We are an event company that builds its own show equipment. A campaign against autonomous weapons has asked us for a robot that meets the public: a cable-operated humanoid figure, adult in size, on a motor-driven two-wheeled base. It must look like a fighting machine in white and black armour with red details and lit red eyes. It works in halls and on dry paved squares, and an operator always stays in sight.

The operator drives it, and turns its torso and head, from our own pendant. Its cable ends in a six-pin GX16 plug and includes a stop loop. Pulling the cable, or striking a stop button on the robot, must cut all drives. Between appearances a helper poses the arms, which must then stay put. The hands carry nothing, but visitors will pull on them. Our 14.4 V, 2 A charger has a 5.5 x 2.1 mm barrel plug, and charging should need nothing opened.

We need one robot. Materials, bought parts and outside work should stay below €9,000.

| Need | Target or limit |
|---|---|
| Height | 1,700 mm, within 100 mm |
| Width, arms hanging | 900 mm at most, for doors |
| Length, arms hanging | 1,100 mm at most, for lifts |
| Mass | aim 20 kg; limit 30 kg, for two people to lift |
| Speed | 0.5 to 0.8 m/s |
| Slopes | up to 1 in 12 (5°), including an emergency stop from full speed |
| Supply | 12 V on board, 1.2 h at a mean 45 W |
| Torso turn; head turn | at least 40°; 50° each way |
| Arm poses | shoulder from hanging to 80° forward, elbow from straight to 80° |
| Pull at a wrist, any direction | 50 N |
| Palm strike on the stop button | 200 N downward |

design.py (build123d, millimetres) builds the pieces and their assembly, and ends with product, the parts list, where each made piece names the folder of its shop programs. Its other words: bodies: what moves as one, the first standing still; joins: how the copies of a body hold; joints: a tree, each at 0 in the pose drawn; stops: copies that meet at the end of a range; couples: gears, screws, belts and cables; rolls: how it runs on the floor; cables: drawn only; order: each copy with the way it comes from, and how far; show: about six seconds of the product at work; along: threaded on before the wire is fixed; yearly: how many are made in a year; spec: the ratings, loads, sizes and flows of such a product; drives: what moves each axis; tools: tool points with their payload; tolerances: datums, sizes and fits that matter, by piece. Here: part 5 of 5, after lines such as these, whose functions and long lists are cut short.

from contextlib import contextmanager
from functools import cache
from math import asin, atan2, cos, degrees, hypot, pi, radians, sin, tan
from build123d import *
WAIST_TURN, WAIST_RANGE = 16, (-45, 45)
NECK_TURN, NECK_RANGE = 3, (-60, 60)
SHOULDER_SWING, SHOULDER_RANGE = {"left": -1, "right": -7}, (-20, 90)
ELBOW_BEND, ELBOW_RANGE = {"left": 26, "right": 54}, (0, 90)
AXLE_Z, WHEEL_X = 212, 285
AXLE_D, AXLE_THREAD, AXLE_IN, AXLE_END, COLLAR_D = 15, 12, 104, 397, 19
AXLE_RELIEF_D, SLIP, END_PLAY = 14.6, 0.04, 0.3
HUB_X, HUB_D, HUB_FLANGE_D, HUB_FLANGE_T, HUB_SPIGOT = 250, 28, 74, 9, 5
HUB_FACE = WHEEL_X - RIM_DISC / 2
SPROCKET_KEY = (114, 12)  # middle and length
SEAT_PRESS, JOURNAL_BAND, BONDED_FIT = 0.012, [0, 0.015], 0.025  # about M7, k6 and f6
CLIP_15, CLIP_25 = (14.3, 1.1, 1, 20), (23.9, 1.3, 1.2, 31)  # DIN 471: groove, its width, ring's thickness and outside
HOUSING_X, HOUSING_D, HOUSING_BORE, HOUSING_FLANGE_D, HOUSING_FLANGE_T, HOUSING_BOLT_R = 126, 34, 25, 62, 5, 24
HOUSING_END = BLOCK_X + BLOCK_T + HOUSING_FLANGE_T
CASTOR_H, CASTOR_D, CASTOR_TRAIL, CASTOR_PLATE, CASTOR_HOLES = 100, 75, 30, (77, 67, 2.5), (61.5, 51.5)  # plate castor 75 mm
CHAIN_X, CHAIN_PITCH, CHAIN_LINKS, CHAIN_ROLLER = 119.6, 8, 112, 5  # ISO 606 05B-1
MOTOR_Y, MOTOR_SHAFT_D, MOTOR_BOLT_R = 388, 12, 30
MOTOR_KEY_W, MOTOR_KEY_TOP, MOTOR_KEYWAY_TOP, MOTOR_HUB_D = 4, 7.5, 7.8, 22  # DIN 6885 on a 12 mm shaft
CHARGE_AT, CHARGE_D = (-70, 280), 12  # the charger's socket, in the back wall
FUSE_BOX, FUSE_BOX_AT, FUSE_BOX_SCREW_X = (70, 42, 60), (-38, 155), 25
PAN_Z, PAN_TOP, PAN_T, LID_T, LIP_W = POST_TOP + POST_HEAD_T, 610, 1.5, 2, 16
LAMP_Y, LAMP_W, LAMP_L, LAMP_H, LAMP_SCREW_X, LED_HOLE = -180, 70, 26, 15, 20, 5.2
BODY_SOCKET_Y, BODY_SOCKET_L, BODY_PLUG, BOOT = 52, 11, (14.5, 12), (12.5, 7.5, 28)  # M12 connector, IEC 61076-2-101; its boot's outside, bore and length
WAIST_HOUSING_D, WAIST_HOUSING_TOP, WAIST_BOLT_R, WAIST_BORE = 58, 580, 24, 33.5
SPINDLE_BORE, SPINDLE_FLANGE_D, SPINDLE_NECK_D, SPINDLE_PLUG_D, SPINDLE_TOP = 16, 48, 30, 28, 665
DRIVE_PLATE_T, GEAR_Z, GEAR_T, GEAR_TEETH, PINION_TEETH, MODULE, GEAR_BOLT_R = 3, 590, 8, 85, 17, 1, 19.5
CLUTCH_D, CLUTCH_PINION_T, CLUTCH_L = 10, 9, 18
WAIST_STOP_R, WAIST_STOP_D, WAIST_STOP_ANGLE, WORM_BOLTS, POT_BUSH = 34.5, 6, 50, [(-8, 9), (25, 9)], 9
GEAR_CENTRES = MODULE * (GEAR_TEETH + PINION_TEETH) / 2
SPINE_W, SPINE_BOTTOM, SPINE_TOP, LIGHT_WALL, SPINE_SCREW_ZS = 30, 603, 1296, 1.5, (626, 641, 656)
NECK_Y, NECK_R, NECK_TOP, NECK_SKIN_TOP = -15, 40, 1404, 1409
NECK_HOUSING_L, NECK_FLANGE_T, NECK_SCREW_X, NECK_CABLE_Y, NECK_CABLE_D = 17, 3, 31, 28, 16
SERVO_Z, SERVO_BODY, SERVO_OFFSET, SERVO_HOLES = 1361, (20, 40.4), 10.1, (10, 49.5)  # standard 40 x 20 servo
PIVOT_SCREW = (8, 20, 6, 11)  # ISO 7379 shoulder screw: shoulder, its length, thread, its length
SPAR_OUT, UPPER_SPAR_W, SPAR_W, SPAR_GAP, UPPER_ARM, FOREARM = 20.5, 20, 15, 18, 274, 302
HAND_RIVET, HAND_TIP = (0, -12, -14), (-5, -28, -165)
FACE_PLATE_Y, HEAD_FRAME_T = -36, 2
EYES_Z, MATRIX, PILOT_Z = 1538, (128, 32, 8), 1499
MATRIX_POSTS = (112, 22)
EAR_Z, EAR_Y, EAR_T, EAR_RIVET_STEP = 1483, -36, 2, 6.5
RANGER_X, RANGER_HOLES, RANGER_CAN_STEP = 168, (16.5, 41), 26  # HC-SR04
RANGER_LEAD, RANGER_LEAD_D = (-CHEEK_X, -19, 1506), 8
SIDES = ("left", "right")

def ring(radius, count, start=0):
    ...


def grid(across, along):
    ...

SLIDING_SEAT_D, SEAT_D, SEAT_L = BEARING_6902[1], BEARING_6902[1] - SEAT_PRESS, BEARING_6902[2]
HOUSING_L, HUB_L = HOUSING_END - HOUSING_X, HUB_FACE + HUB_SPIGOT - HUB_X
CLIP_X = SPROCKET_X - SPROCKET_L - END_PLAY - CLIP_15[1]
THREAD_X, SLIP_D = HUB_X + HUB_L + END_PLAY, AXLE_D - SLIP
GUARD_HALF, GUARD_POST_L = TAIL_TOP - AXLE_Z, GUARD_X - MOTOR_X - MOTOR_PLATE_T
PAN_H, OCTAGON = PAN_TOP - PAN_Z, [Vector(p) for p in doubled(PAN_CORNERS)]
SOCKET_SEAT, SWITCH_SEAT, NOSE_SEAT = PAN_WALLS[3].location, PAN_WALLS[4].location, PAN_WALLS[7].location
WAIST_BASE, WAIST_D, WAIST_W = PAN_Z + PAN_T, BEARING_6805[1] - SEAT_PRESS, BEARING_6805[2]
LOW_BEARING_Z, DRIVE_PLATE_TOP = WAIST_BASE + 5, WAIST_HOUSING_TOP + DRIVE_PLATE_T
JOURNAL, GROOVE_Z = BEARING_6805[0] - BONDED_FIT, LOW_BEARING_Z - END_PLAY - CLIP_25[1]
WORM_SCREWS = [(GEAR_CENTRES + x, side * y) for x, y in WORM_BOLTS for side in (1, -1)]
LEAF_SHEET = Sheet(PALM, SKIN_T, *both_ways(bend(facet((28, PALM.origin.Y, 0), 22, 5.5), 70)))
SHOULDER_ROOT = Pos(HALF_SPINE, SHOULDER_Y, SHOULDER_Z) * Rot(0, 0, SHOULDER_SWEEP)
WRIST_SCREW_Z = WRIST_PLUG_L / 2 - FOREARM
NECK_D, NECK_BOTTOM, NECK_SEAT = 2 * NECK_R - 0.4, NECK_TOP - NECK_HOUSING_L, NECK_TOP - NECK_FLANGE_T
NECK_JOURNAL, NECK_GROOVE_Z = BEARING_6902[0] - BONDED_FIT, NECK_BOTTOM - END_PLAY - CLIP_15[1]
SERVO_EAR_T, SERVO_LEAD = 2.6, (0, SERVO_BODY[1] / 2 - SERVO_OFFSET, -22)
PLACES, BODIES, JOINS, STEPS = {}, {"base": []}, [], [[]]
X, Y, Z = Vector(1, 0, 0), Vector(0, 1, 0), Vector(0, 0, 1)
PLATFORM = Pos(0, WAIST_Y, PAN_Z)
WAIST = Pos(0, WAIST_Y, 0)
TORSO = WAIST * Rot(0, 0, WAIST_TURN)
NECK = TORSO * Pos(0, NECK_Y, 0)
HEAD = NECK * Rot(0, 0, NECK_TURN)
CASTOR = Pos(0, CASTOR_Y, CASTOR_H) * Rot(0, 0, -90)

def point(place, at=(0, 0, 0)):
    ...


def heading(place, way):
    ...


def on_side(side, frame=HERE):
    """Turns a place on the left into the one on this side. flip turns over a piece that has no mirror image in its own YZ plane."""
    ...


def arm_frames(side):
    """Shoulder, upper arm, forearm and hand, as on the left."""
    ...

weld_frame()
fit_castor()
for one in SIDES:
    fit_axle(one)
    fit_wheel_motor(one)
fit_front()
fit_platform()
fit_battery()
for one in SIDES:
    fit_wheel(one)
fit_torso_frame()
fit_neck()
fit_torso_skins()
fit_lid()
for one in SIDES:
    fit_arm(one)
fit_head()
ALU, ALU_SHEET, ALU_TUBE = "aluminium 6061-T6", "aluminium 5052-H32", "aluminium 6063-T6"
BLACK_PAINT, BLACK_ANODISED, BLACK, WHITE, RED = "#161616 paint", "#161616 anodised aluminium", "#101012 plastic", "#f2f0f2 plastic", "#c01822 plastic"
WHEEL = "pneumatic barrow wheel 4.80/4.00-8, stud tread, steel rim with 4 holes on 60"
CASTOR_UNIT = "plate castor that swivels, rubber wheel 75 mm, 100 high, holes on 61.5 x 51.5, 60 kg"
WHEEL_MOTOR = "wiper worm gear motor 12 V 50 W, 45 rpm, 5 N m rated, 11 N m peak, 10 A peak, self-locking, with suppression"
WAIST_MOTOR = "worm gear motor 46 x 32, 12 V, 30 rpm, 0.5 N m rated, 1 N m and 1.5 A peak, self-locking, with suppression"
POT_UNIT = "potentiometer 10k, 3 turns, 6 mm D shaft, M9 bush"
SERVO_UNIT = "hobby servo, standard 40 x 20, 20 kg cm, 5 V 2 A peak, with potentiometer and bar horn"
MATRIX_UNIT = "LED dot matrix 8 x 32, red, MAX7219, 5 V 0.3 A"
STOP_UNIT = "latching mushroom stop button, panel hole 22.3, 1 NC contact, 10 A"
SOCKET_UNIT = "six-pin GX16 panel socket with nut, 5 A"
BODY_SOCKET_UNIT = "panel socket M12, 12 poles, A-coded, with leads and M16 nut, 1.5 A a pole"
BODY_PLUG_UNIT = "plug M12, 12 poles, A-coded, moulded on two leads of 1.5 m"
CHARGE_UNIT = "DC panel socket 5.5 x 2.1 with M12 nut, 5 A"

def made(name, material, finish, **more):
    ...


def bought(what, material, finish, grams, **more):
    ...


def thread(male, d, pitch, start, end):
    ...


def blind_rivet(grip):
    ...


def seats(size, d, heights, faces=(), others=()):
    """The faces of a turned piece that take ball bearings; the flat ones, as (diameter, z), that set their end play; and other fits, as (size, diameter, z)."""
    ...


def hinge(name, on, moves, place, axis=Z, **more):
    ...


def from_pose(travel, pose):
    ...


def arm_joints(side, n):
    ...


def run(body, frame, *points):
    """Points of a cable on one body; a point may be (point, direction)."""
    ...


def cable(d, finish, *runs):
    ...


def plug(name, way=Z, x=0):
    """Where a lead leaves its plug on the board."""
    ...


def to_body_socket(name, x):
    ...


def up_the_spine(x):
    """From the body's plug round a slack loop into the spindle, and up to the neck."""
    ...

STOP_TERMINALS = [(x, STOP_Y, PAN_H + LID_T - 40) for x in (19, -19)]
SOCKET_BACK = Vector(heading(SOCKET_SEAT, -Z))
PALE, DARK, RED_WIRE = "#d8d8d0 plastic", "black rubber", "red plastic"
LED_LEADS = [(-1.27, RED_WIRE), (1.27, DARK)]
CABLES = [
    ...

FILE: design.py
    cable(3, RED_WIRE, run("base", PLATFORM, plug("waist motor"), (105, 105, 42), (135, 35, 36), ((GEAR_CENTRES + 62.5, 3.5, WAIST_HOUSING_TOP - PAN_Z - 12.5), -X))),
    cable(3, DARK, run("base", PLATFORM, plug("potentiometer"), (-56, 95, 60), (-80, 35, 52), (-84, 8, 36), ((-GEAR_CENTRES - 16, 0, WAIST_HOUSING_TOP - PAN_Z - 10), X))),
    *[cable(1.6, RED_WIRE, run("base", PLATFORM, plug("stop", x=x / 15), (x - 12, 124, 48), (2.8 * x, 126, 60), (3.6 * x, y - 12, 52), (2.4 * x, y, z + 2), ((x, y, z), -X * (x / abs(x))))) for x, y, z in STOP_TERMINALS],
    cable(4, DARK, run("base", PLATFORM, plug("operator"), (-40, 150, 38), (-30, 162, 18), (-8, 160, 18), (point(SOCKET_SEAT, (0, 0, -13)), -SOCKET_BACK))),
    *[cable(1.4, colour, run("base", PLATFORM, plug("lamp", x=x), (x - 11, 100, 64), (-70, 45, 66 + x), (-75, -60, 62 + x), (x - 10, -145, 52), ((x, LAMP_Y + 7, PAN_H), Z), ((x, LAMP_Y - 5, PAN_H + LID_T + 7), -Y)))
      for x, colour in LED_LEADS],
    cable(2.5, DARK, to_body_socket("servo", -3)),
    cable(4.5, DARK, to_body_socket("head", 2)),
    cable(2.5, DARK, up_the_spine(-2.3), run("torso", NECK, (-3, 24, 1322), (tuple(Vector(SERVO_LEAD) + Z * SERVO_Z), -Y))),
    cable(4.5, DARK, up_the_spine(1.3), run("torso", NECK, ((0, NECK_CABLE_Y, SERVO_Z - 20), Z), ((0, NECK_CABLE_Y, NECK_TOP + 8), Z)),
          run("head", HEAD, (0, 50, 1480), (0, 10, 1532), ((0, FACE_PLATE_Y, EYES_Z), -Y))),
    *[cable(1.4, colour, run("head", HEAD, ((4.3, FACE_PLATE_Y, EYES_Z + x), Y), (4 + x, -12, 1520), ((x, FACE_PLATE_Y + HEAD_FRAME_T + 5, PILOT_Z), -Y))) for x, colour in LED_LEADS],
    cable(2.5, PALE, run("head", HEAD, ((-4.5, FACE_PLATE_Y, EYES_Z), Y), (-50, -8, 1520), (Vector(RANGER_LEAD) + X * 12, -X), (Vector(RANGER_LEAD) - X * 5, -X), (26 - RANGER_X, EAR_Y + 13, EAR_Z + 14), ((18 - RANGER_X, EAR_Y + 2, EAR_Z + 5), -Y), ((10 - RANGER_X, EAR_Y - 4, EAR_Z + 5), -X)))]
NUMBERED = list(zip(SIDES, (1, 2)))
product = {
    "name": "Campaign robot: a cable-operated humanoid figure on a two-wheeled base",
    "yearly": 1,
    "pieces": {
        **made("Cross member", ALU_TUBE, BLACK_PAINT),
        **made("Left upright", ALU_TUBE, BLACK_PAINT),
        **made("Right upright", ALU_TUBE, BLACK_PAINT),
        **made("Post", ALU_TUBE, BLACK_PAINT),
        **made("Tail", ALU_TUBE, BLACK_PAINT),
        **made("Motor bar", ALU_TUBE, BLACK_PAINT),
        **made("Castor leg", ALU_TUBE, BLACK_PAINT),
        **made("Post head", ALU_SHEET, BLACK_PAINT),
        **made("Gusset", ALU_SHEET, BLACK_PAINT),
        **made("Tail foot", ALU_SHEET, BLACK_PAINT),
        **made("Motor plate", ALU_SHEET, BLACK_PAINT),
        **made("Castor seat", ALU_SHEET, BLACK_PAINT),
        **made("Stay", ALU_SHEET, "aluminium"),
        **made("Axle", "steel C45", "blackened steel", threads=[thread(True, AXLE_THREAD, 1.75, (0, 0, THREAD_X + 3), (0, 0, AXLE_END))]),
        **made("Bearing housing", ALU, BLACK_ANODISED),
        **made("Wheel hub", ALU, BLACK_ANODISED),
        **made("Left axle block", ALU, BLACK_ANODISED),
        **made("Right axle block", ALU, BLACK_ANODISED),
        **made("Block spacer", ALU, "aluminium"),
        **made("Rod sleeve", ALU_TUBE, "aluminium"),
        **made("Motor cap", "PA12", "#c01822 paint"),
        **made("Chain guard", ALU_SHEET, BLACK_PAINT),
        **made("Battery box", "ABS", BLACK),
        **made("Battery cover", "ABS", BLACK),
        **made("Battery strap", ALU_SHEET, "aluminium"),
        **made("Grille", "PA12", BLACK),
        **made("Platform pan", ALU_SHEET, BLACK_PAINT),
        **made("Board tray", ALU_SHEET, BLACK_PAINT),
        **made("Platform lid", "ABS", BLACK),
        **made("Nose plate", "ABS", BLACK),
        **made("Lamp hood", "PA12", BLACK),
        **made("Control board", "FR4", "green"),
        **made("Waist housing", ALU, "aluminium"),
        **made("Waist spindle", ALU, "aluminium"),
        **made("Neck housing", ALU, "aluminium"),
        **made("Neck shaft", ALU, "aluminium"),
        **made("Waist gear", ALU, "aluminium"),
        **made("Sensor pinion", "brass C360", "brass"),
        **made("Motor pinion", "brass C360", "brass"),
        **made("Clutch hub", "free-cutting steel 11SMnPb30", "blackened steel", threads=[thread(True, CLUTCH_D, 1, (0, 0, CLUTCH_PINION_T + 1.5), (0, 0, CLUTCH_L))]),
        **made("Drive plate", ALU_SHEET, "aluminium"),
        **made("Spine", ALU_TUBE, BLACK_PAINT),
        **made("Shoulder tube", ALU_TUBE, BLACK_PAINT),
        **made("Upper arm spar", ALU_TUBE, BLACK_PAINT),
        **made("Forearm spar", ALU_TUBE, BLACK_PAINT),
        **made("Drum former", ALU_SHEET, BLACK_PAINT),
        **made("Hip former", ALU_SHEET, BLACK_PAINT),
        **made("Rib former", ALU_SHEET, BLACK_PAINT),
        **made("Chest former", ALU_SHEET, BLACK_PAINT),
        **made("Shoulder hub", ALU, BLACK_PAINT),
        **made("Elbow hub", ALU, BLACK_PAINT),
        **made("Shoulder plate", ALU_SHEET, BLACK_PAINT),
        **made("Elbow plate", ALU_SHEET, BLACK_PAINT),
        **made("Shell stay", ALU_SHEET, BLACK_PAINT),
        **made("Hand blade", ALU_SHEET, BLACK_PAINT),
        **made("Head frame", ALU_SHEET, BLACK_PAINT),
        **made("Ear bracket", ALU_SHEET, "#a81820 paint"),
        **made("Wrist", "PA12", BLACK),
        **made("Neck core", "PA12", BLACK),
        **made("Drum front", "ABS", BLACK),
        **made("Drum back", "ABS", BLACK),
        **made("Breastplate", "ABS", BLACK),
        **made("Back cover", "ABS", BLACK),
        **made("Collar", "ABS", BLACK),

        **made("Chin", "ABS", BLACK),
        **made("Left upper arm back", "ABS", BLACK),
        **made("Right upper arm back", "ABS", BLACK),
        **made("Left forearm back", "ABS", BLACK),
        **made("Right forearm back", "ABS", BLACK),
        **made("Skirt front", "ABS", WHITE),
        **made("Skirt back", "ABS", WHITE),
        **made("Bodice", "ABS", WHITE),
        **made("Neck sleeve", "ABS", WHITE),
        **made("Mask", "ABS", WHITE),
        **made("Crown", "ABS", WHITE),
        **made("Nape", "ABS", WHITE),
        **made("Left shoulder shell", "ABS", WHITE),
        **made("Right shoulder shell", "ABS", WHITE),
        **made("Left upper arm front", "ABS", WHITE),
        **made("Right upper arm front", "ABS", WHITE),
        **made("Left forearm front", "ABS", WHITE),
        **made("Right forearm front", "ABS", WHITE),
        **made("Left hand shell", "ABS", WHITE),
        **made("Right hand shell", "ABS", WHITE),
        **made("Visor", "PET", "clear"),
        **made("Visor rim", "ABS", RED),
        **made("Guard plate", ALU_SHEET, BLACK_PAINT),
        **made("Battery tray", ALU_SHEET, "aluminium"),
        **made("Stop plate", ALU_SHEET, BLACK_PAINT),
        **made("Wall plate", "ABS", BLACK),
        **made("Shoulder yoke", ALU_SHEET, BLACK_PAINT),
        **made("Collar band", "ABS", BLACK),
        **made("Terminal hood", "PA12", BLACK),
        "Tyre": bought(WHEEL, "rubber", "black rubber", 1400),
        "Rim": bought(WHEEL, "steel DC01", "#a81820 paint", 850),
        "Castor plate": bought(CASTOR_UNIT, "zinc steel", "zinc steel", 153),
        "Castor fork": bought(CASTOR_UNIT, "zinc steel", "zinc steel", 194),
        "Castor wheel": bought(CASTOR_UNIT, "rubber", "grey", 92),
        "Left wheel motor": bought(WHEEL_MOTOR, "steel", BLACK_PAINT, 1170, threads=[thread(False, 6, 1, (x, y, 0), (x, y, -14)) for x, y in ring(MOTOR_BOLT_R, 3)]),
        "Right wheel motor": bought(WHEEL_MOTOR, "steel", BLACK_PAINT, 1170, threads=[thread(False, 6, 1, (-x, y, 0), (-x, y, -14)) for x, y in ring(MOTOR_BOLT_R, 3)]),
        "Wheel motor shaft": bought(WHEEL_MOTOR, "steel", "steel", 45),
        "Axle sprocket": bought("sprocket 05B-1, 18 teeth, bore 15, keyway 5", "steel C45", "blackened steel", 73),
        "Motor sprocket": bought("sprocket 05B-1, 12 teeth, bore 12, keyway 4", "steel C45", "blackened steel", 35, threads=[thread(False, 4, 0.7, (MOTOR_HUB_D / 2, 0, -9), (MOTOR_KEYWAY_TOP, 0, -9))]),
        "Chain": bought("roller chain 05B-1, simplex, 112 pitches", "steel", "blackened steel", 160),
        "Axle spacer": bought("spacer sleeve 15 x 19 x 5", "steel", "steel", 4),
        "Drive pin": bought("clevis pin ISO 2341 B 6 x 35", "steel C45", "zinc steel", 9),
        "Pin clip": bought("R-clip 1.2 for a 6 mm pin", "spring steel", "zinc steel", 0.6, flexible=True),
        "Sprocket key": bought("parallel key DIN 6885 A 5 x 5 x 12", "steel C45", "steel", 2.1),
        "Circlip 15": bought("external circlip DIN 471 15 x 1", "spring steel", "blackened steel", 0.7, flexible=True),
        "Circlip 25": bought("external circlip DIN 471 25 x 1.2", "spring steel", "blackened steel", 1.9, flexible=True),
        "Axle washer": bought("large washer DIN 440 M12, 13.5 x 44 x 4", "steel", "blackened steel", 43),
        "Upright plug": bought("tube end plug for tube 70 x 30 x 3", "LDPE", BLACK, 11),
        "Tail plug": bought("tube end plug for tube 40 x 40 x 2", "LDPE", BLACK, 8),
        "Bearing 6902 inner ring": {"bought": "BEARING 6902"},
        "Bearing 6902 outer ring": {"bought": "BEARING 6902"},
        "Bearing 6805 inner ring": {"bought": "BEARING 6805"},
        "Bearing 6805 outer ring": {"bought": "BEARING 6805"},
        "Battery": bought("sealed lead battery 12 V 9 Ah, 151 x 65 x 94, 6.3 mm tabs", "lead, ABS", BLACK, 2600),
        "Fuse box": bought("blade fuse box with cover, two ways, with fuses of 15 A and 3 A", "PC", "#8a8d96 plastic", 55, threads=[thread(False, 4, 0.7, (x, 0, 0), (x, 0, 10)) for x in (FUSE_BOX_SCREW_X, -FUSE_BOX_SCREW_X)]),
        "Fuse holder": bought("blade fuse holder with cap and leads, one way, with a fuse of 20 A", "PA6", BLACK, 12),
        "Lead clip": bought("nylon P-clip 8 mm, 10 wide, M4, black", "PA6", BLACK, 0.75),
        "Tie rod": {"bought": "ROD M4x160"},
        "Cross rod": {"bought": "ROD M6x274"},
        "Grommet": bought("rubber grommet for a 16 mm hole, 16 x 12, 1.5 mm panel", "rubber", "black rubber", 1.2, flexible=True),
        "Neck grommet": bought("split rubber grommet for a 16 mm hole, 16 x 12, 3 mm panel", "rubber", "black rubber", 1.3, flexible=True),
        "Ear grommet": bought("rubber grommet for an 8 mm hole, 8 x 6, 5 mm panel", "rubber", "black rubber", 0.3, flexible=True),
        "Stop button": bought(STOP_UNIT, "PA6", RED, 28, threads=[thread(True, 22, 1.5, (0, 0, -20), (0, 0, -0.5))]),
        "Stop button contacts": bought(STOP_UNIT, "PA6", "grey plastic", 21, threads=[thread(False, 22, 1.5, (0, 0, -LID_T), (0, 0, -20))]),
        "Main switch": bought("rectangular rocker switch 32 x 25, cut-out 30.2 x 22.2, 2-pole, 30 A", "PA6", BLACK, 15.5),
        "Control socket": bought(SOCKET_UNIT, "zinc", "nickel", 11.5, threads=[thread(True, 16, 1, (0, 0, 0), (0, 0, 11.5))]),
        "Socket nut": bought(SOCKET_UNIT, "brass", "nickel", 1.4, threads=[thread(False, 16, 1, (0, 0, 0), (0, 0, 2))]),
        "Body socket": bought(BODY_SOCKET_UNIT, "brass", "nickel", 20, threads=[thread(True, 16, 1.5, (0, 0, 0), (0, 0, -BODY_SOCKET_L)), thread(False, 12, 1, (0, 0, -2), (0, 0, -BODY_SOCKET_L))]),
        "Body socket nut": bought(BODY_SOCKET_UNIT, "brass", "nickel", 1.9, threads=[thread(False, 16, 1.5, (0, 0, 0), (0, 0, 2))]),
        "Body plug": bought(BODY_PLUG_UNIT, "brass", "nickel", 12, threads=[thread(True, 12, 1, (0, 0, 0), (0, 0, 8))]),
        "Body plug boot": bought(BODY_PLUG_UNIT, "TPU", BLACK, 2.2),
        "Left conduit": bought("corrugated conduit 12 x 9, 360 long, with a cuff", "PP", BLACK, 12, flexible=True),
        "Right conduit": bought("corrugated conduit 12 x 9, 540 long, with a cuff", "PP", BLACK, 18, flexible=True),
        "Charge socket": bought(CHARGE_UNIT, "zinc", "nickel", 6, threads=[thread(True, CHARGE_D, 1, (0, 0, 0), (0, 0, -13))]),
        "Charge socket nut": bought(CHARGE_UNIT, "brass", "nickel", 1, threads=[thread(False, CHARGE_D, 1, (0, 0, 0), (0, 0, 2))]),
        "Waist motor": bought(WAIST_MOTOR, "steel", "zinc steel", 147, threads=[thread(False, 3, 0.5, (x - GEAR_CENTRES, y, 0), (x - GEAR_CENTRES, y, -6)) for x, y in WORM_SCREWS]),
        "Waist motor shaft": bought(WAIST_MOTOR, "steel", "steel", 8.6),
        "Waist potentiometer": bought(POT_UNIT, "PBT", "#24449a plastic", 14, threads=[thread(True, POT_BUSH, 0.75, (0, 0, 0), (0, 0, 8))]),
        "Potentiometer shaft": bought(POT_UNIT, "steel", "steel", 7),
        "Potentiometer nut": bought("panel nut M9 x 0.75", "brass", "nickel", 1, threads=[thread(False, POT_BUSH, 0.75, (0, 0, 0), (0, 0, 2))]),
        "Neck servo": bought(SERVO_UNIT, "PA6", BLACK, 54),
        "Servo horn": bought(SERVO_UNIT, "aluminium", "aluminium", 6),
        "Eye matrix": bought(MATRIX_UNIT, "FR4", "#b01820 plastic", 52, threads=[thread(False, 3, 0.5, (x, y, 0), (x, y, 5.5)) for x, y in grid(*MATRIX_POSTS)]),
        "Ultrasonic ranger": bought("ultrasonic distance sensor HC-SR04, 5 V 15 mA, on two spacers", "FR4", "aluminium", 9),
        "Red LED": {"bought": "LED 5", "finish": "#ff2018 plastic"},
        "Neckerchief": bought("cotton bandana 550 x 550", "fabric", "#b81824 fabric", 28),
        "Pivot screw": bought("shoulder screw ISO 7379 8 x 20, M6, thread lock", "steel", "blackened steel", 15, threads=[thread(True, 6, 1, (0, 0, -PIVOT_SCREW[1]), (0, 0, -PIVOT_SCREW[1] - PIVOT_SCREW[3]))]),
        "Friction washer": bought("nylon washer 8.4 x 24 x 2", "PA6", WHITE, 0.9),
        **made("Thrust plate", "stainless steel 304", "steel"),
        "Pivot shim": bought("shim ring DIN 988 8 x 14 x 1, chosen from 0.1 to 1.5 to set the friction", "steel", "steel", 0.8),
        "Disc springs": bought("disc springs DIN 2093 A 16 x 8.2 x 0.9, three in series, FREE 3.75", "spring steel", "blackened steel", 3.2),
        "Clutch spring": bought("disc spring DIN 2093 B 20 x 10.2 x 0.8, FREE 1.35", "spring steel", "blackened steel", 1.5),
        "Clutch nut, thread lock": {"bought": "ISO4035 M10x1"},
        "Guard post": bought("hexagon standoff M4 x 25, 7 across flats, tapped through", "steel", "zinc steel", 6, threads=[thread(False, 4, 0.7, (0, 0, 0), (0, 0, GUARD_POST_L))]),
        "Stop screw, thread lock": {"bought": "ISO4762 M6x20"},
        "Gear screw, thread lock": {"bought": "ISO4762 M3x12"},
        "Housing screw, thread lock": {"bought": "ISO4762 M5x14"},
        "Wheel screw, thread lock": {"bought": "ISO4762 M6x12"},
        "Motor screw, thread lock": {"bought": "ISO4762 M6x16"},
        "Ranger screw, thread lock": {"bought": "ISO4762 M2x10"},
        "Sensor set screw, thread lock": {"bought": "ISO4026 M3x4"},
        "Clutch set screw, thread lock": {"bought": "ISO4026 M4x4"},
        "Sprocket set screw, thread lock": {"bought": "ISO4026 M4x4"},
        "Screw M5x16": {"bought": "ISO4762 M5x16"},
        "Screw M5x20": {"bought": "ISO4762 M5x20"},
        "Screw M8x20": {"bought": "ISO4762 M8x20"},
        "Screw M8x70": {"bought": "ISO4762 M8x70"},
        "Button screw M3x6": {"bought": "ISO7380 M3x6"},
        "Button screw M4x10": {"bought": "ISO7380 M4x10"},
        "Button screw M3x6, thread lock": {"bought": "ISO7380 M3x6"},
        "Button screw M3x8, thread lock": {"bought": "ISO7380 M3x8"},
        "Button screw M4x6, thread lock": {"bought": "ISO7380 M4x6"},
        "Button screw M4x8, thread lock": {"bought": "ISO7380 M4x8"},
        "Button screw M4x10, thread lock": {"bought": "ISO7380 M4x10"},
        "Tapping screw 2.9x9.5": {"bought": "TAPPING 2.9x9.5"},
        "Tapping screw 3.5x9.5": {"bought": "TAPPING 3.5x9.5"},
        "Tapping screw 4.2x13": {"bought": "TAPPING 4.2x13"},
        "Set screw M4x16": {"bought": "ISO4026 M4x16"},
        "Lock nut M4": {"bought": "ISO10511 M4"},
        "Lock nut M5": {"bought": "ISO10511 M5"},
        "Lock nut M6": {"bought": "ISO10511 M6"},
        "Lock nut M8": {"bought": "ISO10511 M8"},
        "Lock nut M12": {"bought": "ISO10511 M12"},
        "Thin nut M12": {"bought": "ISO4035 M12"},
        "Nut M2": {"bought": "ISO4032 M2"},
        "Washer M6": {"bought": "ISO7089 M6"},
        "Washer M8": {"bought": "ISO7089 M8"},
        "Washer M10": {"bought": "ISO7089 M10"},
        "Washer M12": {"bought": "ISO7089 M12"},
        "Insert M4": {"bought": "INSERT M4x6"},
        "Clinch nut M3": {"bought": "CLINCH M3"},
        "Standoff M3": {"bought": "STANDOFF M3x10"},
        **{name: blind_rivet(float(name.split()[2])) for name in PLACES if name.startswith("Rivet")}},
    "bodies": BODIES,
    "joins": JOINS,
    "joints": [
        *[hinge(f"{side} {name}", "base", f"{side} {name}", on_side(side)(Pos(CHAIN_X, y, AXLE_Z)), X) for side in SIDES for name, y in (("wheel", 0), ("motor", MOTOR_Y))],
        hinge("castor swivel", "base", "castor fork", CASTOR),
        hinge("castor wheel", "castor fork", "castor wheel", CASTOR * Pos(-CASTOR_TRAIL, 0, CASTOR_D / 2 - CASTOR_H), Y),
        hinge("waist", "base", "torso", WAIST * Pos(0, 0, WAIST_HOUSING_TOP), range=from_pose(WAIST_RANGE, WAIST_TURN)),
        *[hinge(name, "base", name, WAIST * Pos(x, 0, WAIST_HOUSING_TOP)) for name, x in (("waist pinion", GEAR_CENTRES), ("sensor pinion", -GEAR_CENTRES))],
        hinge("neck", "torso", "head", NECK * Pos(0, 0, NECK_TOP), range=from_pose(NECK_RANGE, NECK_TURN)),
        *[joint for side, n in NUMBERED for joint in arm_joints(side, n)]],
    # The waist's screw meets the ends of its slot 6 degrees past the controller's range.
    "stops": [{"joint": f"{side} {joint}", "at": end, "between": [f"{joint.title()} plate-{n}", f"{joint.title()} hub-{n}"]} for side, n in NUMBERED
              for joint, ends in (("shoulder", from_pose(SHOULDER_RANGE, SHOULDER_SWING[side])), ("elbow", from_pose(ELBOW_RANGE, ELBOW_BEND[side]))) for end in ends],
    "couples": [
        *[{"follows": f"{side} motor", "drive": f"{side} wheel", "between": [f"Motor sprocket-{n}", f"Axle sprocket-{n}"], "belt": f"Chain-{n}"} for side, n in NUMBERED],
        *[{"follows": name, "drive": "waist", "ratio": -GEAR_TEETH / PINION_TEETH, "between": [pinion, "Waist gear-1"]} for name, pinion in (("waist pinion", "Motor pinion-1"), ("sensor pinion", "Sensor pinion-1"))]],
    # The bridges limit each wheel motor to 4 A, 4.4 N m, which it bears without end. That is 6.3 N m at the wheel, too little to lift the castor.
    # The controller ramps the wheels to a stop in one second; only the stop button or a pulled cable lets the worms lock at speed.
    "drives": [
        *[{"joint": f"{side} wheel", "by": [f"{side.title()} wheel motor-1", f"Wheel motor shaft-{n}"], "rated": 6.3, "peak": 6.3, "speed": 180} for side, n in NUMBERED],
        {"joint": "waist", "by": ["Waist motor-1", "Waist motor shaft-1"], "rated": 2.3, "peak": 4.5, "speed": 30},
        {"joint": "neck", "by": ["Neck servo-1", "Servo horn-1"], "rated": 0.6, "peak": 1.8, "speed": 60}],
    "rolls": {"along": [0, -1, 0], "wheels": [["left wheel", "Tyre-1"], ["right wheel", "Tyre-2"], ["castor wheel", "Castor wheel-1"]]},
    "tools": [{"on": f"{side.title()} hand shell-1", "at": point(on_side(side, TORSO)(arm_frames(side)[3] * LEAF_SHEET.seat(HAND_TIP))), "payload_kg": 0} for side in SIDES],
    "tolerances": {
        "Bearing housing": seats("H7", SLIDING_SEAT_D, (SEAT_L / 2, HOUSING_L - SEAT_L / 2), [(HOUSING_BORE + 1, z) for z in (SEAT_L, HOUSING_L - SEAT_L)]),
        "Axle": seats(JOURNAL_BAND, AXLE_D, (HOUSING_X + SEAT_L / 2, HOUSING_END - SEAT_L / 2), [(CLIP_15[0] + 0.3, CLIP_X), (COLLAR_D - 2, HOUSING_END), (COLLAR_D - 2, HUB_X), (AXLE_THREAD + 1, THREAD_X)],
                      [("h7", SLIP_D, z) for z in (SPROCKET_KEY[0], HUB_FACE)]),
        "Wheel hub": seats("H7", AXLE_D, [HUB_L - HUB_SPIGOT], [(COLLAR_D, z) for z in (0, HUB_L)]),
        "Waist housing": seats("JS7", WAIST_D, (LOW_BEARING_Z + WAIST_W / 2, WAIST_HOUSING_TOP - WAIST_W / 2), [(WAIST_BORE + 1, z) for z in (LOW_BEARING_Z + WAIST_W, WAIST_HOUSING_TOP - WAIST_W)]),
        "Waist spindle": seats("js6", JOURNAL, [LOW_BEARING_Z + WAIST_W / 2], [(CLIP_25[0] + 0.5, GROOVE_Z), (JOURNAL + 2, WAIST_HOUSING_TOP)], [("h7", SPINDLE_PLUG_D - SLIP, SPINE_BOTTOM + 10)]),
        "Spine": seats("H8", SPINDLE_PLUG_D, [SPINE_BOTTOM + 10]),
        "Clutch hub": seats("h8", CLUTCH_D - SLIP, [CLUTCH_PINION_T / 2]),
        "Neck housing": seats("JS7", SEAT_D, (NECK_BOTTOM + SEAT_L / 2, NECK_TOP - SEAT_L / 2), [(HOUSING_BORE + 1, z) for z in (NECK_BOTTOM + SEAT_L, NECK_TOP - SEAT_L)]),
        "Neck shaft": seats("js6", NECK_JOURNAL, [NECK_TOP - SEAT_L / 2], [(CLIP_15[0] + 0.3, NECK_GROOVE_Z), (COLLAR_D - 2, NECK_TOP)])},
    "cables": CABLES,
    "order": STEPS[0],
    "show": [
        {"light": True, "seconds": 0.5},
        {"move": {"roll": 400, "neck": -45}, "seconds": 1.5},
        {"move": {"waist": -45, "neck": -20, "right shoulder": 60, "right elbow": 30}, "seconds": 1.5},
        {"move": {"waist": 20, "neck": 40, "right shoulder": 0, "right elbow": 0, "left shoulder": 75, "left elbow": 45}, "seconds": 2},
        {"move": {"roll": 0, "waist": 0, "neck": 0, "left shoulder": 0, "left elbow": 0}, "seconds": 1.5}],
    "spec": {"size": [None, None, 1700], "grams": 20000, "volts": 12, "watts": 45, "run_hours": 1.2,  # power and running time are estimates
             "loads": [{"on": "Stop button-1", "newtons": 200, "way": [0, 0, -1]},  # a palm's strike
                       {"on": "Forearm spar-1", "newtons": 50, "way": heading(TORSO * SHOULDER_ROOT, X), "at": point(TORSO * arm_frames("left")[2], (SPAR_OUT, 0, WRIST_SCREW_Z))}]},  # a push across the arm's swing
}
